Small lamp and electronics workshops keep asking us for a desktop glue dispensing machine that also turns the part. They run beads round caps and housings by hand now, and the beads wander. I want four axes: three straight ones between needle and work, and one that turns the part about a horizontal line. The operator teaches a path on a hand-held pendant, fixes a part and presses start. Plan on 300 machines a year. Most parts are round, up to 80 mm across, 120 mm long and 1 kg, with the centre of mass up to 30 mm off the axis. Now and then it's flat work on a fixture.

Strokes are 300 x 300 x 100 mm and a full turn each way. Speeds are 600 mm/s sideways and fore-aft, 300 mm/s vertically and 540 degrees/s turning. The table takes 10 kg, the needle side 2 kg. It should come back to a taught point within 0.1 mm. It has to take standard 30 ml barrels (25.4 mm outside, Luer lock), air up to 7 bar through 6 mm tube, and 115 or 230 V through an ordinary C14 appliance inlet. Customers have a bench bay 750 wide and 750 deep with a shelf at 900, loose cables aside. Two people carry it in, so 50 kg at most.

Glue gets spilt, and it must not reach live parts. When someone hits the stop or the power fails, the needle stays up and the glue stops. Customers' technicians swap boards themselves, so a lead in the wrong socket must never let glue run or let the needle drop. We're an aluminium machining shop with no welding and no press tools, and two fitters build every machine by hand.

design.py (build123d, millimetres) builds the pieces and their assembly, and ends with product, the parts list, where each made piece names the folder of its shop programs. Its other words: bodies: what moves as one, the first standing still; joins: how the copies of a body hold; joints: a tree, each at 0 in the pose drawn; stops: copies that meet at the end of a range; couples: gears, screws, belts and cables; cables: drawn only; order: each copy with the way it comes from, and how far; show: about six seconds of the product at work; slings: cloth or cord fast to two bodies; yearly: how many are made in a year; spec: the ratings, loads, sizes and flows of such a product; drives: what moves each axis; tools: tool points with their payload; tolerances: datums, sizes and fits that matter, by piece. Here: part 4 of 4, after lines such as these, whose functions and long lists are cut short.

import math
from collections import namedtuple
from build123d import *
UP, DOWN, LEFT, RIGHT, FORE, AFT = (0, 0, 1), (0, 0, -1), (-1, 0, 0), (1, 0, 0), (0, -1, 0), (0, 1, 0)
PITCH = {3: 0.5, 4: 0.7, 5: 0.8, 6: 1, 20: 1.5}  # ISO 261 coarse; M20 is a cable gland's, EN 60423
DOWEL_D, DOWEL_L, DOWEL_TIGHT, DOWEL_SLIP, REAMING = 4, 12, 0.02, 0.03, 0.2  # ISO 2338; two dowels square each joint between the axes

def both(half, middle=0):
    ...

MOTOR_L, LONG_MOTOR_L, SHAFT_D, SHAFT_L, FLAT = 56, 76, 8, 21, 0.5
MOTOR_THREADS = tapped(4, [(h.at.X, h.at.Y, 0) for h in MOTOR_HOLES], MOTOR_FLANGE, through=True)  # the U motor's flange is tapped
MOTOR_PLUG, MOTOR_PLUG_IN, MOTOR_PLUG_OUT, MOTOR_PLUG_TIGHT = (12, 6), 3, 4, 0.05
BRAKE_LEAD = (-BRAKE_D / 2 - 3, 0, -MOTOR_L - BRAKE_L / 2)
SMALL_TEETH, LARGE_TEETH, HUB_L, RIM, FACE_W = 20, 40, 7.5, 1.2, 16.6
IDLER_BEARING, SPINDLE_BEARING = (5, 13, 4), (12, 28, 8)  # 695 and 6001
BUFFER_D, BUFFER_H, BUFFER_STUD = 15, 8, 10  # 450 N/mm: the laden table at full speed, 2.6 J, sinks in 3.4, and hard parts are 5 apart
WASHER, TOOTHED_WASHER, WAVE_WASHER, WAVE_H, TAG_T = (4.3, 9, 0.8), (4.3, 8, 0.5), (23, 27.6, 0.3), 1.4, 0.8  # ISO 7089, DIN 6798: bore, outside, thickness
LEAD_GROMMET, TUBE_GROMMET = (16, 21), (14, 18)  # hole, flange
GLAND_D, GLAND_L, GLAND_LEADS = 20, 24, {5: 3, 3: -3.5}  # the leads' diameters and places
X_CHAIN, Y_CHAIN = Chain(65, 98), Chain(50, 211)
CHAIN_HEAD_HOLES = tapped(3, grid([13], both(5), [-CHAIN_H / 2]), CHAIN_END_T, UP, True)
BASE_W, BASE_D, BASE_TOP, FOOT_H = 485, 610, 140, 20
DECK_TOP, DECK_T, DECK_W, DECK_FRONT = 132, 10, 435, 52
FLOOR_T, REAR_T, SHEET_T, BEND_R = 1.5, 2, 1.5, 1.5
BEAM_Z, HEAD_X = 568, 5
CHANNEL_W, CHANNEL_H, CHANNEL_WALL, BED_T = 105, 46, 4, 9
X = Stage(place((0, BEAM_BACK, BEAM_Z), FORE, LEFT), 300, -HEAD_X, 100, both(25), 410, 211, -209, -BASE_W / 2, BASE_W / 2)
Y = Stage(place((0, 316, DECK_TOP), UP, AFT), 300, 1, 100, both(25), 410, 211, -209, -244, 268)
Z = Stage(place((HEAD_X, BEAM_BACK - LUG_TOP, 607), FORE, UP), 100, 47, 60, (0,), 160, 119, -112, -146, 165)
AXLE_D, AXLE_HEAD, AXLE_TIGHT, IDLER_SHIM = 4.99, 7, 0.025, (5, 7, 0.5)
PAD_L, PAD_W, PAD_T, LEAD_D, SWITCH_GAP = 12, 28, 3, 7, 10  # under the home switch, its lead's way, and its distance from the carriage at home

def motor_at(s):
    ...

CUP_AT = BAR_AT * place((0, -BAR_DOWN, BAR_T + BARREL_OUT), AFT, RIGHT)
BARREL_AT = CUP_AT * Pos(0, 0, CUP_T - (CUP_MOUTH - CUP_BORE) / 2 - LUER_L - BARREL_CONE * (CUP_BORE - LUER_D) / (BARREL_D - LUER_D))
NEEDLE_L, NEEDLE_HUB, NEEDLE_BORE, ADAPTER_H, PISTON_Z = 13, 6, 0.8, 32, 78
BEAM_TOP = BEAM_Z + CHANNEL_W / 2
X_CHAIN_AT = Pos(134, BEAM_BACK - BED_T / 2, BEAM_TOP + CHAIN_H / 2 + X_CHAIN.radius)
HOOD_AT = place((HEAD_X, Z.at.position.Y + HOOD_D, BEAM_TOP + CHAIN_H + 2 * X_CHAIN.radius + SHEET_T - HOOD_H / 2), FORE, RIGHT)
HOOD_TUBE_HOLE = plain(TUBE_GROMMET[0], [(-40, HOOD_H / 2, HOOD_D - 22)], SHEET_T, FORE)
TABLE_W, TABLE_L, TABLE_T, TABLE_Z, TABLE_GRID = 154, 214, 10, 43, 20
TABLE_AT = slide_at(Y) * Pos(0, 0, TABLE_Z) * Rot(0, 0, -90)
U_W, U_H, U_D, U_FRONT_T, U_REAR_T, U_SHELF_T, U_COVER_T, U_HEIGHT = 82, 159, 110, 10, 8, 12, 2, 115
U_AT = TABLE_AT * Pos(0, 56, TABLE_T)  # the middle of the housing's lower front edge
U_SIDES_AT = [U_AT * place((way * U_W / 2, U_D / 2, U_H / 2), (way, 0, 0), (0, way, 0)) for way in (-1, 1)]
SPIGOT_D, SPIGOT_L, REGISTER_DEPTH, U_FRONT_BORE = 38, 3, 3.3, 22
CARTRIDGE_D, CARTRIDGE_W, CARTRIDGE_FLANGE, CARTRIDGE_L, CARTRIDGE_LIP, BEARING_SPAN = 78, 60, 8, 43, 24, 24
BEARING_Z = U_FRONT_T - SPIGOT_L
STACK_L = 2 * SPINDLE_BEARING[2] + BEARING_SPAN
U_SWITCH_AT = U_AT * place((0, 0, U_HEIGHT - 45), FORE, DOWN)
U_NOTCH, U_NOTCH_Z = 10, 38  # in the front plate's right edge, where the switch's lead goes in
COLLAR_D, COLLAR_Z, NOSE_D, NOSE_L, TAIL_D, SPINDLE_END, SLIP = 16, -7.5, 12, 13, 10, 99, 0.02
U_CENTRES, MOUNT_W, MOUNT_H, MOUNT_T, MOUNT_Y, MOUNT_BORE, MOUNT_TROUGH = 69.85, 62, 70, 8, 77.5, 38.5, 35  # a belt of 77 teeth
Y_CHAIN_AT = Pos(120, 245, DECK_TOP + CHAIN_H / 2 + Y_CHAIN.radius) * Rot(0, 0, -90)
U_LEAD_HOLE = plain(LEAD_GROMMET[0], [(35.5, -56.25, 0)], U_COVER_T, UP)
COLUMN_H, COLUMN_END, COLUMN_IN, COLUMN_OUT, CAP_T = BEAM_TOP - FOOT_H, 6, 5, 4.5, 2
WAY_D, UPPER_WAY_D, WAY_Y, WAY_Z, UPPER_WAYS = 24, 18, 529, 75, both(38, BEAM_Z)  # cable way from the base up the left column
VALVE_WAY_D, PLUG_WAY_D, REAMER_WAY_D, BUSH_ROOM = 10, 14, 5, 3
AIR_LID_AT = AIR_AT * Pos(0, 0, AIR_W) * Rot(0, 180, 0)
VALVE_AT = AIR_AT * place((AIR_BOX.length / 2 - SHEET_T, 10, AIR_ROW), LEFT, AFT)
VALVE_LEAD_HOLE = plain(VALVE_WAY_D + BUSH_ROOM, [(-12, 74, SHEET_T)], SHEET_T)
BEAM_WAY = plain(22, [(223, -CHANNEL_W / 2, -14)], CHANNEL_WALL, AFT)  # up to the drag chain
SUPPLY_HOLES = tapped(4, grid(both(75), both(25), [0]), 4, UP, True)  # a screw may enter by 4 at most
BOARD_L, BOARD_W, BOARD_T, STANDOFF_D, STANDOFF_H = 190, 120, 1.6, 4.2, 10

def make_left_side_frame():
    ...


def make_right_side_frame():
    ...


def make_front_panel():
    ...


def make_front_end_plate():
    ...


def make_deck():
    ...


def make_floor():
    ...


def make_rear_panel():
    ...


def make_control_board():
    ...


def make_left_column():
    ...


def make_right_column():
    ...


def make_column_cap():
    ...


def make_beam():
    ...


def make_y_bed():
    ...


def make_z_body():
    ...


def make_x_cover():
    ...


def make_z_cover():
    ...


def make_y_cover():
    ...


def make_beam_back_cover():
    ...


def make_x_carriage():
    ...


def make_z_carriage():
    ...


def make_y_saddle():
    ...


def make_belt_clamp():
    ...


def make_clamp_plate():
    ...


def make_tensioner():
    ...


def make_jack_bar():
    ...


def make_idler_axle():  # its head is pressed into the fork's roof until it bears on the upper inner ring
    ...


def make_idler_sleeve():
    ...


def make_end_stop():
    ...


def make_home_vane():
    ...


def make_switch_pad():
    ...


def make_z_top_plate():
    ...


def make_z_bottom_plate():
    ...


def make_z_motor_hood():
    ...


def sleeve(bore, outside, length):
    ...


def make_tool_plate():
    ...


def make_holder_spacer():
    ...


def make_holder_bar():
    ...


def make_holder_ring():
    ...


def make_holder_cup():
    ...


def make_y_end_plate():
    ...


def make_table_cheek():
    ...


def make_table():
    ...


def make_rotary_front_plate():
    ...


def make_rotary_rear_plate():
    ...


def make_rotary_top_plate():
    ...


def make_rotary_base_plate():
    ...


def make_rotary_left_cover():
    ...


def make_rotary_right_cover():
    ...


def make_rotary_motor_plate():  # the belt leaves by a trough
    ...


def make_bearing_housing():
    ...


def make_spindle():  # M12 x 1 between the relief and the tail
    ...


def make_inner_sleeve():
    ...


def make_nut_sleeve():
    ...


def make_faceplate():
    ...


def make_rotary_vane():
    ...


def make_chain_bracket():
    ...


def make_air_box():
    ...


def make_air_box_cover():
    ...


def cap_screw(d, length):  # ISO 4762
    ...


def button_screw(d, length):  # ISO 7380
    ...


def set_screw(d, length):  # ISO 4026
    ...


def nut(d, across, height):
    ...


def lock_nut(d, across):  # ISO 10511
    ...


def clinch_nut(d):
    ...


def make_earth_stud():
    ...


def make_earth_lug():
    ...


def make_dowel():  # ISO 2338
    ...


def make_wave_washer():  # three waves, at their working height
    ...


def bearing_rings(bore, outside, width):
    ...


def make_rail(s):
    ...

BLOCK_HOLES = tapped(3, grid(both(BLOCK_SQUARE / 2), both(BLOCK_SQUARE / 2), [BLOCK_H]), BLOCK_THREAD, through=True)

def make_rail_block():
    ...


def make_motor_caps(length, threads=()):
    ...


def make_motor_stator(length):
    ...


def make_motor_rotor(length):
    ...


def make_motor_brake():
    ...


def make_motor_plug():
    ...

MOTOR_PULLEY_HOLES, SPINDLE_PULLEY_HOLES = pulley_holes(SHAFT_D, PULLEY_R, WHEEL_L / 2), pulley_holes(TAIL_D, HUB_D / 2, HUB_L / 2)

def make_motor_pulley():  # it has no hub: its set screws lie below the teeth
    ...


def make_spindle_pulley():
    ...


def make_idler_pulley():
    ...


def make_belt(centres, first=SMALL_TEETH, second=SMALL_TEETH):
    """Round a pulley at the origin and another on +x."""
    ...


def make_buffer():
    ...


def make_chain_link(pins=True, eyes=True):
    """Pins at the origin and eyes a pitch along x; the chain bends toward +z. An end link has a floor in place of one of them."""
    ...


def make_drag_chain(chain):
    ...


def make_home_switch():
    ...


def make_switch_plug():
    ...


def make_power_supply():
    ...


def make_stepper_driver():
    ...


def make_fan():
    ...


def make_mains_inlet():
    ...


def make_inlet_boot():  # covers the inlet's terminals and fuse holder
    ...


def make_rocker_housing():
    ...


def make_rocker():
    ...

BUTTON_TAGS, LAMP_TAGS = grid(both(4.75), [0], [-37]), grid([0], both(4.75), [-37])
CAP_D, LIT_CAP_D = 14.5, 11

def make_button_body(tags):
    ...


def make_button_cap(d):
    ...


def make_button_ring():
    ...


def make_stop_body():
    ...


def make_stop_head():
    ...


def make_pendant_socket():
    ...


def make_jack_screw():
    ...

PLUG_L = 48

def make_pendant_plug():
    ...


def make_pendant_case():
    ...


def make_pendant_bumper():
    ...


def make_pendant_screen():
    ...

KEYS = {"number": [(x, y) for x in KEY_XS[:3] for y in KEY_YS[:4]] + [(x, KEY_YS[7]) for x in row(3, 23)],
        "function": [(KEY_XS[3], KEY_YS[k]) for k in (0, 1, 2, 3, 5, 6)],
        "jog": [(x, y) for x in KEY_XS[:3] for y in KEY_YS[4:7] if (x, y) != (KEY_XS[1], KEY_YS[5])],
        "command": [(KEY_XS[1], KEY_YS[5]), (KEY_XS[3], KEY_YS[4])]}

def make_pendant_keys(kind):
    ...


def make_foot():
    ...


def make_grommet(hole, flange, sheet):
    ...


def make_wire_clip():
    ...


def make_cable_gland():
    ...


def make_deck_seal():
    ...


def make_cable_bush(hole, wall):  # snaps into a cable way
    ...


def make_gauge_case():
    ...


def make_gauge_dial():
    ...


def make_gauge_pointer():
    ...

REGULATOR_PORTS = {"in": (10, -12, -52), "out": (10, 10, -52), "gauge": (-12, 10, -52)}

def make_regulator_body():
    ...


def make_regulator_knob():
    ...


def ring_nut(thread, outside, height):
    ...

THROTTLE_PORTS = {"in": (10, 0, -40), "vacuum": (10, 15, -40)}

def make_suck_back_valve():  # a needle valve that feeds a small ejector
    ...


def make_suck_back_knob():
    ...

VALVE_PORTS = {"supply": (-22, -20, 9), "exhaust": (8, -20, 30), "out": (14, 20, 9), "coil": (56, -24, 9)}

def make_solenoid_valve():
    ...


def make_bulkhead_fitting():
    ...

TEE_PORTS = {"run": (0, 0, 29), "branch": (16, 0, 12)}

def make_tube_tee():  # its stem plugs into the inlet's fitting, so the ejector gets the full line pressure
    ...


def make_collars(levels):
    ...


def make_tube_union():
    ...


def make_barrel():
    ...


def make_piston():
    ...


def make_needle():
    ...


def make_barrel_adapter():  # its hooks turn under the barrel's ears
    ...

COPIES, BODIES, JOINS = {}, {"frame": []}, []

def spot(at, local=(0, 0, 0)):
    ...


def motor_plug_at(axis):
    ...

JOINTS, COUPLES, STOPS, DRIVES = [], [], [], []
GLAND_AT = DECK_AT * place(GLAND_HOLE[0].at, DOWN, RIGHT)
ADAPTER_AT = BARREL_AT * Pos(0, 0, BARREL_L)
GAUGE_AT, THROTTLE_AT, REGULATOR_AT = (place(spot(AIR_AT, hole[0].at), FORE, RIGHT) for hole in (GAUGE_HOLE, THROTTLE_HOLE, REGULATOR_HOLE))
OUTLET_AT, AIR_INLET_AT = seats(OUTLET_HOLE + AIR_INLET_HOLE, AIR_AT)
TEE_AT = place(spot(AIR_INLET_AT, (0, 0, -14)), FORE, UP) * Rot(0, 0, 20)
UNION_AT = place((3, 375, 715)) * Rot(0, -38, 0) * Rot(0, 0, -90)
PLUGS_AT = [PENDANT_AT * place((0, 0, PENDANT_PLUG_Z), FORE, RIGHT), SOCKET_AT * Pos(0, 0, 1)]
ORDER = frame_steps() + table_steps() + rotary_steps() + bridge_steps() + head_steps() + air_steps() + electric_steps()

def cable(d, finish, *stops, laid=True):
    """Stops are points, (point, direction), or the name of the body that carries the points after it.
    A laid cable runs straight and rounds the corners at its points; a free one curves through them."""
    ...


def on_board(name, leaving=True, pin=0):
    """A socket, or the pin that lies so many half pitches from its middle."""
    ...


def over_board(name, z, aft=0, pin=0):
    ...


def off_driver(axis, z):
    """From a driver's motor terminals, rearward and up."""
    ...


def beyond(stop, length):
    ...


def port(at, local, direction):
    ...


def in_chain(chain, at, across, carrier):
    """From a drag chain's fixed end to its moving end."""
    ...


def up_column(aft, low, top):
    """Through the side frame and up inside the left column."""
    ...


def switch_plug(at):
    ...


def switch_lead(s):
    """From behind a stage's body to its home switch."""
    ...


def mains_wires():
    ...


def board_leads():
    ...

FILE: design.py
def axis_cables():
    low, high = UPPER_WAYS
    black, grommet, z_motor = "black rubber", U_SIDES_AT[1] * Pos(U_LEAD_HOLE[0].at), Z.at * motor_at(Z)

    def to_motor(axis):
        return port(motor_plug_at(axis), (0, 0, MOTOR_PLUG_OUT), DOWN)

    def to_column(x, aft, rise, top):
        return [(x, WAY_Y + aft, WAY_Z + rise), *up_column(aft, rise, top)]

    def to_x_chain(aft, rise, across):
        """From the column through the beam's back room, and along the chain."""
        return [((-BASE_W / 2 + 1, WAY_Y + aft, high + rise), RIGHT), ((-224 - rise / 2, WAY_Y + aft - 1, BEAM_TOP - 2), (0.5, -0.2, 1)),
                ((-197, X_CHAIN_AT.position.Y + min(across + 3, 11), BEAM_TOP + 12), (1, -0.35, 0)), *in_chain(X_CHAIN, X_CHAIN_AT, across, "x slide")]

    def to_y_chain(d):
        inlet = port(GLAND_AT, (GLAND_LEADS[d], 0, GLAND_L), DOWN)
        x, y, _ = inlet[0]
        return [beyond(inlet, -20), inlet, ((x, y, DECK_TOP - 5), UP), ((x, y - 16, DECK_TOP + 11), FORE), *in_chain(Y_CHAIN, Y_CHAIN_AT, GLAND_LEADS[d], "table")]

    def in_rotary(*stops):
        return [port(U_AT, *stop) for stop in stops]

    def round_z_motor(z, *stops):
        return [port(z_motor, (x, y, z), heading) for x, y, heading in stops]

    return [
        cable(5, black, *off_driver("x", WAY_Z + 4), *to_column(-185, -5, 4, low - 16), ((-BASE_W / 2, WAY_Y - 1, low + 1), RIGHT),
              ((-180, WAY_Y - 1, low + 1), RIGHT), ((-152, 546, 549), (0, 1, 1)), to_motor("x")),
        cable(3, black, on_board("x home"), over_board("x home", WAY_Z - 4), *to_column(-58, -5, -4, 440), ((-260, 496, 526), UP), *switch_lead(X)),
        cable(5, black, *off_driver("z", WAY_Z + 4), *to_column(-160, 2, 4, high - 19), *to_x_chain(0, -2, 4),
              *round_z_motor(7 - MOTOR_L, (-26, 36, LEFT), (-43, 19, FORE), (-43, -35, FORE), (-27.5, -50.5, RIGHT), (-15.5, -50.5, RIGHT)), to_motor("z")),
        cable(3, black, on_board("z home"), over_board("z home", WAY_Z - 4), *to_column(-75, 0, -4, high - 16), *to_x_chain(-4.5, 2, -1.5),
              ((-10, 505, 763), (-1, -0.3, 0)), ((-29, 480, 748), (0, -1, -0.4)), *switch_lead(Z)),
        cable(3, black, on_board("brake"), over_board("brake", 58), (-160, 557, 60), *to_column(-160, 3.5, -7, high - 20), *to_x_chain(4.5, 2, 10),
              *round_z_motor(BRAKE_LEAD[2], (-26, 36, LEFT), (-43, 19, FORE), (-43, 12, FORE)), port(z_motor, BRAKE_LEAD, RIGHT)),
        cable(3, black, on_board("valve"), over_board("valve", 66), (-182, 558, 68), *to_column(-182, 7, -2, 520), ((-256, 519.5, 581), UP),
              *[port(AIR_LID_AT, VALVE_LEAD_HOLE[0].at - (0, 0, back), UP) for back in (SHEET_T + COLUMN_OUT, 0)], ((-287, 533, 590), AFT), port(VALVE_AT, VALVE_PORTS["coil"], (0, 0.6, -1))),
        cable(5, black, *off_driver("y", 63), beyond(to_motor("y"), -40), to_motor("y")),
        cable(3, black, on_board("y home"), over_board("y home", 86), beyond(switch_lead(Y)[0], -46), *switch_lead(Y)),
        cable(5, black, *off_driver("u", 78), *to_y_chain(5), ((100, 484, 232), (-1, 0, -0.45)), port(grommet, (3, 0, 0), DOWN),
              *in_rotary(((25, 95, 39), UP), ((28, 95, 80), UP), ((31, 79, 96), FORE), ((33, 46, 96), FORE), ((15.5, 28.5, 96), LEFT)), to_motor("u")),
        cable(3, black, on_board("u home"), over_board("u home", 78), (60, 566, 78), *to_y_chain(3), ((98, 476, 232), (-1, 0, -0.45)), port(grommet, (-2.5, 0, U_COVER_T), DOWN),
              *in_rotary(((33, 78, 25), (0, -1, 0.2)), ((36, U_FRONT_T, U_NOTCH_Z), FORE), ((35, 0, U_NOTCH_Z), (-0.3, -1, 0)), ((15, -10, 35), LEFT)), switch_plug(U_SWITCH_AT))]


def air_tubes():
    def tube(*stops):
        return cable(6, "#dedbd2 plastic", *stops, laid=False)

    return [
        tube(port(TEE_AT, TEE_PORTS["run"], UP), port(REGULATOR_AT, REGULATOR_PORTS["in"], UP)),
        tube(port(REGULATOR_AT, REGULATOR_PORTS["gauge"], DOWN), ((-338, 524, 498), UP), (-338, 514, 548), port(GAUGE_AT, (0, 0, -34), UP)),
        tube(port(REGULATOR_AT, REGULATOR_PORTS["out"], DOWN), port(VALVE_AT, VALVE_PORTS["supply"], RIGHT)),
        tube(port(TEE_AT, TEE_PORTS["branch"], RIGHT), port(THROTTLE_AT, THROTTLE_PORTS["in"], UP)),
        tube(port(VALVE_AT, VALVE_PORTS["exhaust"], UP), port(THROTTLE_AT, THROTTLE_PORTS["vacuum"], UP)),
        tube(port(VALVE_AT, VALVE_PORTS["out"], RIGHT), (-340, 530, 575), (-337, 497, 588), port(OUTLET_AT, (0, 0, -14), UP)),
        tube(port(OUTLET_AT, (0, 0, 16), UP), (-321, 480, 700), (-272, 488, 741), (-226, 495, 708), ((-202, 503, 646), (0.45, 0, -1)), *in_chain(X_CHAIN, X_CHAIN_AT, -7, "x slide"), ((-14, 496, 758.5), (-1, -0.45, 0)),
             port(HOOD_AT, HOOD_TUBE_HOLE[0].at, (-0.3, 1, 0.3)), (-43, 455, 789), (-43, 410, 786), (-32, 384, 762), port(UNION_AT, (0, 0, 18), DOWN), port(UNION_AT, (0, 0, 3), DOWN)),
        tube("x slide", port(UNION_AT, (0, 0, -3), DOWN), port(UNION_AT, (0, 0, -18), DOWN), (49, 325, 659), (69, 272, 612),  # this bow is the slack for Z's stroke
             "z slide", (40, 288, 582), (14, 342, 548), port(ADAPTER_AT, (0, 0, ADAPTER_H), DOWN))]


def pendant_cable():
    return cable(6, ORANGE, port(PLUGS_AT[0], (0, 0, PLUG_L), UP), (-150, 12, 128), (-146, -16, 84), (-125, -34, 36), (-85, -34, 4), (-48, 20, 3), ((-42, 100, 3), AFT), ((-16, 126, 3), RIGHT), ((10, 100, 3), FORE), (-22, 22, 3),
                 (-75, -70, 3), (-135, -92, 18), port(PLUGS_AT[1], (0, 0, PLUG_L), DOWN), laid=False)


def placed(piece, shape):
    return [at * shape for at in COPIES[piece]]


if __name__ == "__main__":
    assembly = Compound(children=[
        *placed("Left side frame", make_left_side_frame()),  # Left side frame
        *placed("Right side frame", make_right_side_frame()),  # Right side frame
        *placed("Front panel", make_front_panel()),  # Front panel
        *placed("Left column", make_left_column()),  # Left column
        *placed("Right column", make_right_column()),  # Right column
        *placed("Beam", make_beam()),  # Beam
        *placed("Y bed", make_y_bed()),  # Y bed
        *placed("Z body", make_z_body()),  # Z body
        *placed("X cover", make_x_cover()),  # X cover
        *placed("Y cover", make_y_cover()),  # Y cover
        *placed("Z cover", make_z_cover()),  # Z cover
        *placed("X carriage", make_x_carriage()),  # X carriage
        *placed("Y saddle", make_y_saddle()),  # Y saddle
        *placed("Z carriage", make_z_carriage()),  # Z carriage
        *placed("Tensioner", make_tensioner()),  # Tensioner
        *placed("Jack bar", make_jack_bar()),  # Jack bar
        *placed("Belt clamp", make_belt_clamp()),  # Belt clamp
        *placed("Clamp plate", make_clamp_plate()),  # Clamp plate
        *placed("End stop", make_end_stop()),  # End stop
        *placed("Deck", make_deck()),  # Deck
        *placed("Y end plate", make_y_end_plate()),  # Y end plate
        *placed("Table cheek", make_table_cheek()),  # Table cheek
        *placed("Table", make_table()),  # Table
        *placed("Z top plate", make_z_top_plate()),  # Z top plate
        *placed("Z bottom plate", make_z_bottom_plate()),  # Z bottom plate
        *placed("Tool plate", make_tool_plate()),  # Tool plate
        *placed("Holder spacer", make_holder_spacer()),  # Holder spacer
        *placed("Holder bar", make_holder_bar()),  # Holder bar
        *placed("Holder ring", make_holder_ring()),  # Holder ring
        *placed("Holder cup", make_holder_cup()),  # Holder cup
        *placed("Rotary front plate", make_rotary_front_plate()),  # Rotary front plate
        *placed("Rotary rear plate", make_rotary_rear_plate()),  # Rotary rear plate
        *placed("Rotary top plate", make_rotary_top_plate()),  # Rotary top plate
        *placed("Rotary base plate", make_rotary_base_plate()),  # Rotary base plate
        *placed("Rotary motor plate", make_rotary_motor_plate()),  # Rotary motor plate
        *placed("Bearing housing", make_bearing_housing()),  # Bearing housing
        *placed("Faceplate", make_faceplate()),  # Faceplate
        *placed("Front end plate", make_front_end_plate()),  # Front end plate
        *placed("Rear panel", make_rear_panel()),  # Rear panel
        *placed("Column cap", make_column_cap()),  # Column cap
        *placed("Beam back cover", make_beam_back_cover()),  # Beam back cover
        *placed("Z motor hood", make_z_motor_hood()),  # Z motor hood
        *placed("Switch pad", make_switch_pad()),  # Switch pad
        *placed("Rotary left cover", make_rotary_left_cover()),  # Rotary left cover
        *placed("Rotary right cover", make_rotary_right_cover()),  # Rotary right cover
        *placed("Chain bracket", make_chain_bracket()),  # Chain bracket
        *placed("Floor", make_floor()),  # Floor
        *placed("Air box", make_air_box()),  # Air box
        *placed("Air box cover", make_air_box_cover()),  # Air box cover
        *placed("Home vane", make_home_vane()),  # Home vane
        *placed("Rotary vane", make_rotary_vane()),  # Rotary vane
        *placed("Idler axle", make_idler_axle()),  # Idler axle
        *placed("Idler sleeve", make_idler_sleeve()),  # Idler sleeve
        *placed("Spindle", make_spindle()),  # Spindle
        *placed("Inner sleeve", make_inner_sleeve()),  # Inner sleeve
        *placed("Nut sleeve", make_nut_sleeve()),  # Nut sleeve
        *placed("Control board", make_control_board()),  # Control board
        *placed("Long rail", make_rail(X)),  # Long rail
        *placed("Short rail", make_rail(Z)),  # Short rail
        *placed("Rail block", make_rail_block()),  # Rail block
        *placed("Motor caps", make_motor_caps(MOTOR_L)),  # Motor caps
        *placed("Motor stator", make_motor_stator(MOTOR_L)),  # Motor stator
        *placed("Motor rotor", make_motor_rotor(MOTOR_L)),  # Motor rotor
        *placed("Long motor caps", make_motor_caps(LONG_MOTOR_L)),  # Long motor caps
        *placed("Long motor stator", make_motor_stator(LONG_MOTOR_L)),  # Long motor stator
        *placed("Long motor rotor", make_motor_rotor(LONG_MOTOR_L)),  # Long motor rotor
        *placed("U motor caps", make_motor_caps(MOTOR_L, MOTOR_THREADS)),  # U motor caps
        *placed("U motor stator", make_motor_stator(MOTOR_L)),  # U motor stator
        *placed("U motor rotor", make_motor_rotor(MOTOR_L)),  # U motor rotor
        *placed("Z motor caps", make_motor_caps(MOTOR_L)),  # Z motor caps
        *placed("Z motor stator", make_motor_stator(MOTOR_L)),  # Z motor stator
        *placed("Z motor rotor", make_motor_rotor(MOTOR_L)),  # Z motor rotor
        *placed("Z motor brake", make_motor_brake()),  # Z motor brake
        *placed("Motor plug", make_motor_plug()),  # Motor plug
        *placed("Motor pulley", make_motor_pulley()),  # Motor pulley
        *placed("Spindle pulley", make_spindle_pulley()),  # Spindle pulley
        *placed("Idler pulley", make_idler_pulley()),  # Idler pulley
        *placed("Long belt", make_belt(X.motor - X.idler)),  # Long belt
        *placed("Short belt", make_belt(Z.motor - Z.idler)),  # Short belt
        *placed("Rotary belt", make_belt(U_CENTRES, LARGE_TEETH)),  # Rotary belt
        *placed("Idler bearing inner ring", bearing_rings(*IDLER_BEARING)[0]),  # Idler bearing inner ring
        *placed("Idler bearing outer ring", bearing_rings(*IDLER_BEARING)[1]),  # Idler bearing outer ring
        *placed("Spindle bearing inner ring", bearing_rings(*SPINDLE_BEARING)[0]),  # Spindle bearing inner ring
        *placed("Spindle bearing outer ring", bearing_rings(*SPINDLE_BEARING)[1]),  # Spindle bearing outer ring
        *placed("Buffer", make_buffer()),  # Buffer
        *placed("X drag chain", make_drag_chain(X_CHAIN)),  # X drag chain
        *placed("Y drag chain", make_drag_chain(Y_CHAIN)),  # Y drag chain
        *placed("Chain fixed end", make_chain_link(pins=False)),  # Chain fixed end
        *placed("Chain moving end", make_chain_link(eyes=False)),  # Chain moving end
        *placed("Home switch", make_home_switch()),  # Home switch
        *placed("Home switch plug", make_switch_plug()),  # Home switch plug
        *placed("Power supply", make_power_supply()),  # Power supply
        *placed("Stepper driver", make_stepper_driver()),  # Stepper driver
        *placed("Fan", make_fan()),  # Fan
        *placed("Mains inlet", make_mains_inlet()),  # Mains inlet
        *placed("Inlet boot", make_inlet_boot()),  # Inlet boot
        *placed("Mains switch", make_rocker_housing()),  # Mains switch
        *placed("Mains switch rocker", make_rocker()),  # Mains switch rocker
        *placed("Push button", make_button_body(BUTTON_TAGS)),  # Push button
        *placed("Push button cap", make_button_cap(CAP_D)),  # Push button cap
        *placed("Start button", make_button_body(BUTTON_TAGS + LAMP_TAGS)),  # Start button
        *placed("Start button cap", make_button_cap(LIT_CAP_D)),  # Start button cap
        *placed("Start button ring", make_button_ring()),  # Start button ring
        *placed("Push button nut", nut(19, 22, 3)),  # Push button nut
        *placed("Emergency stop", make_stop_body()),  # Emergency stop
        *placed("Emergency stop head", make_stop_head()),  # Emergency stop head
        *placed("Emergency stop nut", ring_nut(22, 27, 5)),  # Emergency stop nut
        *placed("Pendant socket", make_pendant_socket()),  # Pendant socket
        *placed("Jack screw", make_jack_screw()),  # Jack screw
        *placed("Pendant plug", make_pendant_plug()),  # Pendant plug
        *placed("Pendant case", make_pendant_case()),  # Pendant case
        *placed("Pendant bumper", make_pendant_bumper()),  # Pendant bumper
        *placed("Pendant screen", make_pendant_screen()),  # Pendant screen
        *placed("Pendant number keys", make_pendant_keys("number")),  # Pendant number keys
        *placed("Pendant function keys", make_pendant_keys("function")),  # Pendant function keys
        *placed("Pendant jog keys", make_pendant_keys("jog")),  # Pendant jog keys
        *placed("Pendant command keys", make_pendant_keys("command")),  # Pendant command keys
        *placed("Foot", make_foot()),  # Foot
        *placed("Lead grommet", make_grommet(*LEAD_GROMMET, U_COVER_T)),  # Lead grommet
        *placed("Tube grommet", make_grommet(*TUBE_GROMMET, SHEET_T)),  # Tube grommet
        *placed("Wire clip", make_wire_clip()),  # Wire clip
        *placed("Cable gland", make_cable_gland()),  # Cable gland
        *placed("Deck seal", make_deck_seal()),  # Deck seal
        *placed("Cable bush 7", make_cable_bush(LEAD_D, BED_T)),  # Cable bush 7
        *placed("Cable bush 10", make_cable_bush(VALVE_WAY_D, COLUMN_OUT)),  # Cable bush 10
        *placed("Cable bush 14", make_cable_bush(PLUG_WAY_D, COLUMN_IN)),  # Cable bush 14
        *placed("Cable bush 18", make_cable_bush(UPPER_WAY_D, COLUMN_IN)),  # Cable bush 18
        *placed("Cable bush 22", make_cable_bush(BEAM_WAY[0].d, CHANNEL_WALL)),  # Cable bush 22
        *placed("Cable bush 24", make_cable_bush(WAY_D, COLUMN_IN)),  # Cable bush 24
        *placed("Gauge case", make_gauge_case()),  # Gauge case
        *placed("Gauge dial", make_gauge_dial()),  # Gauge dial
        *placed("Gauge pointer", make_gauge_pointer()),  # Gauge pointer
        *placed("Gauge nut", ring_nut(40, 48, 4)),  # Gauge nut
        *placed("Regulator", make_regulator_body()),  # Regulator
        *placed("Regulator knob", make_regulator_knob()),  # Regulator knob
        *placed("Regulator nut", ring_nut(30, 42, 7)),  # Regulator nut
        *placed("Suck back valve", make_suck_back_valve()),  # Suck back valve
        *placed("Suck back knob", make_suck_back_knob()),  # Suck back knob
        *placed("Solenoid valve", make_solenoid_valve()),  # Solenoid valve
        *placed("Bulkhead fitting", make_bulkhead_fitting()),  # Bulkhead fitting
        *placed("Fitting collar", make_collars([13])),  # Fitting collar
        *placed("Panel nut M12", nut(12, 15, 3)),  # Panel nut M12
        *placed("Tube tee", make_tube_tee()),  # Tube tee
        *placed("Tube union", make_tube_union()),  # Tube union
        *placed("Tube union collars", make_collars(both(15))),  # Tube union collars
        *placed("Syringe barrel", make_barrel()),  # Syringe barrel
        *placed("Syringe piston", make_piston()),  # Syringe piston
        *placed("Needle", make_needle()),  # Needle
        *placed("Barrel adapter", make_barrel_adapter()),  # Barrel adapter
        *placed("Dowel", make_dowel()),  # Dowel
        *placed("Idler shim", sleeve(*IDLER_SHIM)),  # Idler shim
        *placed("Spindle nut", nut(12, 18, 6)),  # Spindle nut
        *placed("Lock nut M3", lock_nut(3, 5.5)),  # Lock nut M3
        *placed("Lock nut M4", lock_nut(4, 7)),  # Lock nut M4
        *placed("Washer M4", sleeve(*WASHER)),  # Washer M4
        *placed("Toothed washer M4", sleeve(*TOOTHED_WASHER)),  # Toothed washer M4
        *placed("Wave washer", make_wave_washer()),  # Wave washer
        *placed("Clinch nut M3", clinch_nut(3)),  # Clinch nut M3

        *placed("Clinch nut M4", clinch_nut(4)),  # Clinch nut M4
        *placed("Standoff", sleeve(3, STANDOFF_D, STANDOFF_H)),  # Standoff
        *placed("Earth stud", make_earth_stud()),  # Earth stud
        *placed("Earth lug", make_earth_lug()),  # Earth lug
        *placed("Set screw M4x3", set_screw(4, 3)),  # Set screw M4x3
        *placed("Set screw M4x5", set_screw(4, 5)),  # Set screw M4x5
        *placed("Cap screw M3x6", cap_screw(3, 6)),  # Cap screw M3x6
        *placed("Cap screw M3x10", cap_screw(3, 10)),  # Cap screw M3x10
        *placed("Cap screw M3x12", cap_screw(3, 12)),  # Cap screw M3x12
        *placed("Cap screw M3x16", cap_screw(3, 16)),  # Cap screw M3x16
        *placed("Cap screw M4x12", cap_screw(4, 12)),  # Cap screw M4x12
        *placed("Cap screw M4x14", cap_screw(4, 14)),  # Cap screw M4x14
        *placed("Cap screw M4x16", cap_screw(4, 16)),  # Cap screw M4x16
        *placed("Cap screw M4x30", cap_screw(4, 30)),  # Cap screw M4x30
        *placed("Cap screw M4x35", cap_screw(4, 35)),  # Cap screw M4x35
        *placed("Cap screw M5x12", cap_screw(5, 12)),  # Cap screw M5x12
        *placed("Cap screw M5x16", cap_screw(5, 16)),  # Cap screw M5x16
        *placed("Cap screw M5x20", cap_screw(5, 20)),  # Cap screw M5x20
        *placed("Cap screw M6x16", cap_screw(6, 16)),  # Cap screw M6x16
        *placed("Button screw M3x6", button_screw(3, 6)),  # Button screw M3x6
        *placed("Cover screw with thread lock", button_screw(3, 6)),  # Cover screw with thread lock
        *placed("Button screw M3x8", button_screw(3, 8)),  # Button screw M3x8
        *placed("Button screw M3x10", button_screw(3, 10)),  # Button screw M3x10
        *placed("Button screw M3x25", button_screw(3, 25)),  # Button screw M3x25
        *placed("Button screw M4x6", button_screw(4, 6)),  # Button screw M4x6
        *placed("Button screw M4x8", button_screw(4, 8)),  # Button screw M4x8
        *placed("Button screw M4x12", button_screw(4, 12)),  # Button screw M4x12
    ])


def made(material, finish, *names):
    return {name: {"folder": name.lower().replace(" ", "_"), "material": material, "finish": finish} for name in names}


def bought(name, material, finish, grams, threads=(), **more):
    return {"bought": name, "material": material, "finish": finish, "grams": grams, **({"threads": list(threads)} if threads else {}), **more}


def threads_of(holes):
    return [{"male": False, "d": h.screw, "pitch": PITCH[h.screw], "from": list(h.at), "to": list(h.at + h.along * h.thread)} for h in holes]


def thread(male, d, pitch, z0, z1):
    return [{"male": male, "d": d, "pitch": pitch, "from": [0, 0, z0], "to": [0, 0, z1]}]


def motor_pieces(piece, name, grams, threads=()):
    return {piece + " caps": bought(name, "die-cast aluminium", "aluminium", 110, threads_of(threads)), piece + " stator": bought(name, "laminated steel", "black paint", round(0.7 * (grams - 110))),
            piece + " rotor": bought(name, "steel", "ground steel", round(0.3 * (grams - 110)))}


ANODISED, ORANGE, BLUE, BLACK = "anodised aluminium", "#e0701e plastic", "#2446b8 plastic", "black plastic"
CHAIN, CHAIN_GREY = "drag chain 18 x 28, least radius 50, 29 links, with end brackets and brass inserts", "#302f34 plastic"
SWITCH = "slotted optical home switch, T-shaped, 5 to 24 V, NPN"
PENDANT = "teach pendant with 320 x 240 display and keypad, RS-232, 5 V 1 W"
ROCKER = "lit rocker switch 34 x 27, cut-out 30.2 x 22.2, 2-pole, 16 A, 230 V"
BUTTON = "stainless push button 19 mm, momentary, flush, 5 A"
LIT_BUTTON = "stainless push button 19 mm, momentary, flush, 5 A, with ring lamp 24 V 15 mA"
Z_MOTOR = "NEMA 23 stepper motor 56 x 56 with socket, D shaft 8, 1.2 N m, 2.8 A, with spring-applied brake 1 N m, 24 V 9 W"
STOP = "emergency stop button 22 mm, 32 mm low head, twist release, 2 NC, 3 A"
GAUGE = "panel pressure gauge 40, 0 to 10 bar, back entry for 6 mm tube"
REGULATOR = "panel air regulator 0.1 to 7 bar, relieving, with fittings for 6 mm tube"
THROTTLE = "panel needle valve with vacuum ejector, for 6 mm tube, 10 bar"
BULKHEAD, UNION = "push-in bulkhead fitting M12 x 1, 6 mm tube, 10 bar", "push-in straight union, 6 mm tube, 10 bar"
PIECES = {
    **made("aluminium 6063-T6", ANODISED, "Left side frame", "Right side frame", "Front panel", "Left column", "Right column", "Beam", "Y bed", "Z body",
           "X cover", "Y cover", "Z cover", "X carriage", "Z carriage"),
    **made("aluminium 6061-T6", ANODISED, "Deck", "Y end plate", "Table cheek", "Table", "Z top plate", "Z bottom plate", "Tool plate", "Holder spacer", "Holder bar", "Holder ring", "Holder cup",
           "Rotary front plate", "Rotary rear plate", "Rotary top plate", "Rotary base plate", "Rotary motor plate", "Bearing housing", "Faceplate",
           "Y saddle", "Tensioner", "Jack bar", "Belt clamp", "End stop"),
    **made("aluminium 5052-H32", ANODISED, "Front end plate", "Column cap", "Beam back cover", "Z motor hood", "Switch pad", "Rotary left cover", "Rotary right cover"),
    **made("aluminium 5052-H32", "aluminium", "Rear panel"),
    **made("galvanised steel DX51D", "zinc steel", "Floor"),
    **made("steel DC01", "#e2e5e1 paint", "Air box", "Air box cover"),
    **made("stainless steel 304", "stainless steel", "Home vane", "Rotary vane", "Clamp plate"),
    **made("stainless steel 303", "stainless steel", "Idler sleeve", "Spindle", "Inner sleeve", "Nut sleeve"),
    **made("alloy steel 42CrMo4", "blackened steel", "Idler axle"),
    **made("mild steel S235", "zinc steel", "Chain bracket"),
    **made("FR4", "green", "Control board"),
    "Long rail": bought(f"profile rail miniature 12, {X.rail} long", "bearing steel", "ground steel", 266),
    "Short rail": bought(f"profile rail miniature 12, {Z.rail} long", "bearing steel", "ground steel", 105),
    "Rail block": bought("profile rail carriage miniature 12, long, 3.72 kN", "bearing steel", "ground steel", 54, threads_of(BLOCK_HOLES)),
    **motor_pieces("Motor", "NEMA 23 stepper motor 56 x 56 with socket, D shaft 8, 1.2 N m, 2.8 A", 700),
    **motor_pieces("Long motor", "NEMA 23 stepper motor 56 x 76 with socket, D shaft 8, 1.9 N m, 2.8 A", 1050),
    **motor_pieces("U motor", "NEMA 23 stepper motor 56 x 56 with socket, flange tapped M4, D shaft 8, 1.2 N m, 2.8 A", 700, MOTOR_THREADS),
    **motor_pieces("Z motor", Z_MOTOR, 700), "Z motor brake": bought(Z_MOTOR, "steel", "black paint", 330),
    "Motor plug": bought("keyed crimp plug for a stepper motor's socket, 6 ways, 3 A", "PA6", "white plastic", 1),
    "Motor pulley": bought("timing pulley HTD 3M, 20 teeth, 15 mm belt, bore 8, without hub", "aluminium 6061", "aluminium", 11, threads_of(MOTOR_PULLEY_HOLES)),
    "Spindle pulley": bought("timing pulley HTD 3M, 40 teeth, 15 mm belt, bore 10", "aluminium 6061", "aluminium", 56, threads_of(SPINDLE_PULLEY_HOLES)),
    "Idler pulley": bought("toothed idler pulley HTD 3M, 20 teeth, 15 mm belt, seats 13", "aluminium 6061", "aluminium", 8),
    "Long belt": bought("timing belt HTD 3M, 3 mm pitch, 15 wide, steel cords, 900 long", "rubber", "black rubber", 42, flexible=True),
    "Short belt": bought("timing belt HTD 3M, 3 mm pitch, 15 wide, steel cords, 522 long", "rubber", "black rubber", 24, flexible=True),
    "Rotary belt": bought("timing belt HTD 3M, 3 mm pitch, 15 wide, endless, 231 long", "rubber", "black rubber", 9, flexible=True),
    "Idler bearing inner ring": {"bought": "BEARING 695"}, "Idler bearing outer ring": {"bought": "BEARING 695"},
    "Spindle bearing inner ring": {"bought": "BEARING 6001"}, "Spindle bearing outer ring": {"bought": "BEARING 6001"},
    "Buffer": bought("polyurethane stop buffer 15 x 8, 90 Shore A, with one stud M4 x 10", "polyurethane rubber", "black rubber", 4, thread(True, 4, PITCH[4], 0, -BUFFER_STUD)),
    "X drag chain": bought(CHAIN, "PA6", CHAIN_GREY, 130, flexible=True), "Y drag chain": bought(CHAIN, "PA6", CHAIN_GREY, 130, flexible=True),
    "Chain fixed end": bought(CHAIN, "PA6", CHAIN_GREY, 6), "Chain moving end": bought(CHAIN, "PA6", CHAIN_GREY, 7, threads_of(CHAIN_HEAD_HOLES)),
    "Home switch": bought(SWITCH, "PBT", BLACK, 4), "Home switch plug": bought(SWITCH, "PA6", "red plastic", 1),
    "Power supply": bought("enclosed power supply 115 or 230 V in, 24 V 200 W out, 8.8 A", "aluminium", "aluminium", 660, threads_of(SUPPLY_HOLES)),
    "Stepper driver": bought("boxed microstepping stepper driver, 20 to 50 V, 4.2 A peak, plug-in terminals with coding keys", "aluminium", "black paint", 230),
    "Fan": bought("axial fan 60 x 60 x 25, 24 V 2 W", "PBT", BLACK, 55),
    "Mains inlet": bought("IEC appliance inlet C14 with fuse T4A, 230 V, snap-in", "PA6", BLACK, 18),
    "Inlet boot": bought("insulating boot for a fused IEC inlet", "soft PVC", BLACK, 8, flexible=True),
    "Mains switch": bought(ROCKER, "PA6", BLACK, 12), "Mains switch rocker": bought(ROCKER, "PC", "#b3121a plastic", 3),
    "Push button": bought(BUTTON, "stainless steel", "chrome", 20, thread(True, 19, 1, 0, -16)), "Push button cap": bought(BUTTON, "stainless steel", "stainless steel", 3),
    "Start button": bought(LIT_BUTTON, "stainless steel", "chrome", 20, thread(True, 19, 1, 0, -16)), "Start button cap": bought(LIT_BUTTON, "stainless steel", "stainless steel", 2),
    "Start button ring": bought(LIT_BUTTON, "PC", "#8f8d88 plastic", 0.5),
    "Push button nut": bought("panel nut M19 x 1", "brass", "nickel", 3, thread(False, 19, 1, 0, 3)),
    "Emergency stop": bought(STOP, "PA6", "#c9c9c4 plastic", 22, thread(True, 22, 1, 0, -18)), "Emergency stop head": bought(STOP, "PC", "#b3121a plastic", 8),
    "Emergency stop nut": bought("ring nut M22 x 1", "PA6", BLACK, 1, thread(False, 22, 1, 0, 5)),
    "Pendant socket": bought("D-sub panel socket, 15 poles, 3 A", "steel", "nickel", 9),
    "Jack screw": bought("D-sub jack screw M3 x 10", "brass", "nickel", 1, thread(True, 3, PITCH[3], 0, -10)),
    "Pendant plug": bought("moulded D-sub cable plug, 15 poles, with thumb screws", "PVC", ORANGE, 28),
    "Pendant case": bought(PENDANT, "ABS", "#3a3a3c plastic", 330), "Pendant bumper": bought(PENDANT, "ABS", ORANGE, 20), "Pendant screen": bought(PENDANT, "glass", "#6e686c plastic", 35),
    **{f"Pendant {kind} keys": bought(PENDANT, "PET", finish, 2) for kind, finish in zip(KEYS, ("#dfe6e4 plastic", "#5f93cf plastic", "#5a4a46 plastic", "#d8553a plastic"))},
    "Foot": bought("rubber foot 38 x 20 with a steel washer, screw hole M6, 36 kg", "rubber", "black rubber", 24),
    "Lead grommet": bought("rubber grommet for a 16 mm hole, 16 x 12, 2 mm panel", "rubber", "black rubber", 1.4),
    "Tube grommet": bought("rubber grommet for a 14 mm hole, 14 x 10, 1.5 mm panel", "rubber", "black rubber", 1),
    "Wire clip": bought("nylon wire clip for an M4 screw", "PA6", "white plastic", 0.6),
    "Cable gland": bought("nylon cable gland M20 x 1.5 with a slit seal for two leads, IP68", "PA6", BLACK, 9, thread(True, GLAND_D, PITCH[GLAND_D], 0, -DECK_T)),
    "Deck seal": bought("self-adhesive closed-cell EPDM foam strip 10 x 3", "foam", "black rubber", 2),
    **{name: bought("snap-in nylon cable bush for a hole of " + name.split()[-1], "PA6", BLACK, 1) for name in COPIES if name.startswith("Cable bush")},
    "Gauge case": bought(GAUGE, "steel", "chrome", 55, thread(True, 40, 1, 0, -22)), "Gauge dial": bought(GAUGE, "aluminium", "white paint", 3), "Gauge pointer": bought(GAUGE, "aluminium", "black paint", 0.2),
    "Gauge nut": bought("ring nut M40 x 1", "PA6", BLACK, 3, thread(False, 40, 1, 0, 4)),
    "Regulator": bought(REGULATOR, "die-cast aluminium", "black paint", 170, thread(True, 30, 1.5, 10, -SHEET_T)), "Regulator knob": bought(REGULATOR, "acetal", BLACK, 12),
    "Regulator nut": bought("ring nut M30 x 1.5", "acetal", BLACK, 6, thread(False, 30, 1.5, 0, 7)),
    "Suck back valve": bought(THROTTLE, "brass", "brass", 70, thread(True, 12, 1, 7, -SHEET_T)), "Suck back knob": bought(THROTTLE, "brass", "blackened steel", 6),
    "Solenoid valve": bought("pneumatic solenoid valve 3/2, closed at rest, 24 V DC 3 W, with elbows for 6 mm tube", "aluminium", "aluminium", 150),
    "Bulkhead fitting": bought(BULKHEAD, "brass", "brass", 18, thread(True, 12, 1, 0, -14)), "Fitting collar": bought(BULKHEAD, "acetal", BLUE, 0.5),
    "Panel nut M12": bought("panel nut M12 x 1", "brass", "nickel", 2, thread(False, 12, 1, 0, 3)),
    "Tube tee": bought("push-in run tee with a 6 mm stem, for 6 mm tube, 10 bar", "PBT", BLACK, 5),
    "Tube union": bought(UNION, "PBT", BLACK, 5), "Tube union collars": bought(UNION, "acetal", BLUE, 1),
    "Syringe barrel": bought("dispensing syringe barrel 30 ml, Luer lock, 7 bar", "PP", "#dddcd6 plastic", 13),
    "Syringe piston": bought("wiper piston for a 30 ml barrel", "HDPE", "white plastic", 2),
    "Needle": bought("dispensing needle 18 gauge, 13 long, Luer hub", "stainless steel", "stainless steel", 1),
    "Barrel adapter": bought("twist-lock air adapter for a 30 ml barrel, with O-ring, for 6 mm tube", "acetal", "#1f7a3c plastic", 14),
    "Earth lug": bought("ring terminal M4 for the earth wires", "copper", "tin", 1),
    "Idler shim": bought("shim washer 5 x 7 x 0.5", "steel", "bright steel", 0.1),
    "Dowel": {"bought": f"ISO2338 {DOWEL_D}x{DOWEL_L}"}, "Spindle nut": {"bought": "ISO4035 M12x1"}, "Clinch nut M3": {"bought": "CLINCH M3"}, "Clinch nut M4": {"bought": "CLINCH M4"},
    "Lock nut M3": {"bought": "ISO10511 M3"}, "Lock nut M4": {"bought": "ISO10511 M4"}, "Washer M4": {"bought": "ISO7089 M4"},
    "Toothed washer M4": bought("serrated lock washer DIN 6798 A, 4.3 x 8 x 0.5", "spring steel", "zinc steel", 0.1),
    "Wave washer": bought("wave spring washer for bearing 6001, 27.6 x 23 x 0.3, 40 N", "spring steel", "bright steel", 0.4, flexible=True),
    "Standoff": {"bought": f"STANDOFF M3x{STANDOFF_H}"}, "Earth stud": {"bought": "STUD M4x12"}, "Cover screw with thread lock": {"bought": "ISO7380 M3x6", "finish": "stainless steel"},
    **{name: {"bought": name.replace(kind, standard), "finish": "stainless steel"} for name in COPIES
       for kind, standard in (("Cap screw", "ISO4762"), ("Button screw", "ISO7380"), ("Set screw", "ISO4026")) if name.startswith(kind)},
}

product = {
    "name": "Benchtop four-axis glue dispensing robot",
    "yearly": 300,
    # Set screws, buffers, the spindle's nut, the front earth screw and the screws of stages, head and rotary unit go in with medium thread lock.
    "pieces": PIECES,
    "bodies": BODIES,
    "joins": JOINS,
    "joints": JOINTS,
    "stops": STOPS,
    "couples": COUPLES,
    "drives": DRIVES,  # rated: half the motor's holding torque, through its pulleys
    # The columns are tall for the rotary unit: the needle reaches work on the spindle, and work or a fixture that stands 64 to 164 above the table.
    "tools": [{"on": "Holder cup-1", "at": spot(CUP_AT), "payload_kg": 2}, {"on": "Table-1", "at": spot(TABLE_AT, (0, -22, TABLE_T)), "payload_kg": 10}],
    "slings": [["X drag chain-1", "frame", "x slide"], ["Y drag chain-1", "frame", "table"]],
    # Mains, 115 or 230 V, 2.1 A: fused inlet, two-pole rocker, supply. Earth: inlet, supply, rear panel, and front panel with deck each have their own stud on the floor.
    # 24 V, 8.8 A: supply to the board's socket "supply", fused there; feeds the fan (0.1 A), the home switches and, through the stop button, the relay's coil and the brake.
    # Switched 24 V, 6 A: a soft-start transistor and the relay in series; the stop button opens both, and the controller reads the rail back to test each at every start.
    #   It feeds the four drivers ("x power" ...), the valve and the start button's lamp.
    # 5 V, 0.5 A and 3.3 V, 0.1 A: the board's regulators; feed the pendant, the drivers' inputs and the controller.
    # X, Y, Z, U motors, 2.8 A a phase: one 4.2 A driver each, step and direction from "x pulse" ...; 4 x 0.5 mm2 cables.
    #   X and Z climb the left column, Z goes on through the X chain; Y stays in the base; U runs through the Y chain.
    # X, Y, Z, U home switches: inputs "x home" ...; three-core cables beside their motors' cables. No encoders.
    # Z brake, 0.38 A: output "brake", a two-core cable beside the Z motor's; it shuts when the stop button is pressed or the power fails.
    # Valve, 0.13 A: output "valve", up the left column. Buttons: "dispense", "reset", "start". Stop: "stop", four cores. Fan: "fan".
    # The board's plugs, by their ways. JST VH: supply and drivers' power 2. JST XH: dispense 2, X, Y and U home 3, X, Y and U pulse 4, start 5, stop 6. JST PH: fan 2, valve 3, brake 4, pendant 5.
    #   Molex Micro-Fit 3.0, one row: reset 2, Z home 3, Z pulse 4. The drivers' plug-in terminals are keyed at one pole for Z and at another for X, Y and U.
    # Each lead ends in a keyed plug, a ring terminal or an insulated blade receptacle; the receptacles and the plugs on the board are left undrawn
    "cables": mains_wires() + board_leads() + axis_cables() + air_tubes() + [pendant_cable()],
    # Each linear belt is threaded through its tensioner and clamped into a loop on the bench, then hung over the motor's pulley.
    "order": ORDER,
    "show": [{"move": {"z": 3}, "seconds": 0.2}, {"move": {"x": -150, "y": -140, "u": -180}, "seconds": 1}, {"move": {"x": -HEAD_X, "y": 8}, "seconds": 1},
             {"move": {"z": -20}, "seconds": 0.4}, {"move": {"u": 180}, "seconds": 1.5, "steady": True}, {"move": {"y": 80}, "seconds": 0.5},
             {"move": {"x": -60, "z": -90}, "seconds": 0.6}, {"move": {"x": 60}, "seconds": 0.7, "steady": True}, {"move": {"z": 0}, "seconds": 0.5},
             {"move": {"x": 0, "y": 0, "u": 0}, "seconds": 0.6}],
    "tolerances": {"Bearing housing": {"general": "ISO 2768-mK", "datums": [[CARTRIDGE_W / 2 - 4, 0, SPIGOT_L], [SPIGOT_D / 2 - SLIP, 0, SPIGOT_L / 2]],
                                       "features": [{"at": [SPINDLE_BEARING[1] / 2, 0, STACK_L / 2], "size": "H7", "ra": 0.8}]},
                   "Spindle": {"general": "ISO 2768-mK", "datums": [[COLLAR_D / 2 - 1, 0, BEARING_Z], [SPINDLE_BEARING[0] / 2, 0, BEARING_Z + STACK_L / 2]],
                               "features": [{"at": [SPINDLE_BEARING[0] / 2, 0, BEARING_Z + STACK_L / 2], "size": "js6", "ra": 0.8}]},
                   # The frame's joints are squared and screwed first; their dowel holes are then reamed through both pieces.
                   "together": [["Deck", "Left side frame"], ["Deck", "Right side frame"], ["Deck", "Y bed"], ["Left side frame", "Left column"], ["Right side frame", "Right column"],
                                ["Left column", "Beam"], ["Right column", "Beam"]]},
    "spec": {"grams": 38000, "volts": 230, "watts": 240,
             "flows": [{"of": "glue", "bar": 7, "in": spot(BARREL_AT, (0, 0, PISTON_Z / 2)), "out": spot(BARREL_AT, (0, 0, 1 - NEEDLE_HUB - NEEDLE_L)), "bore": NEEDLE_BORE}]},
}
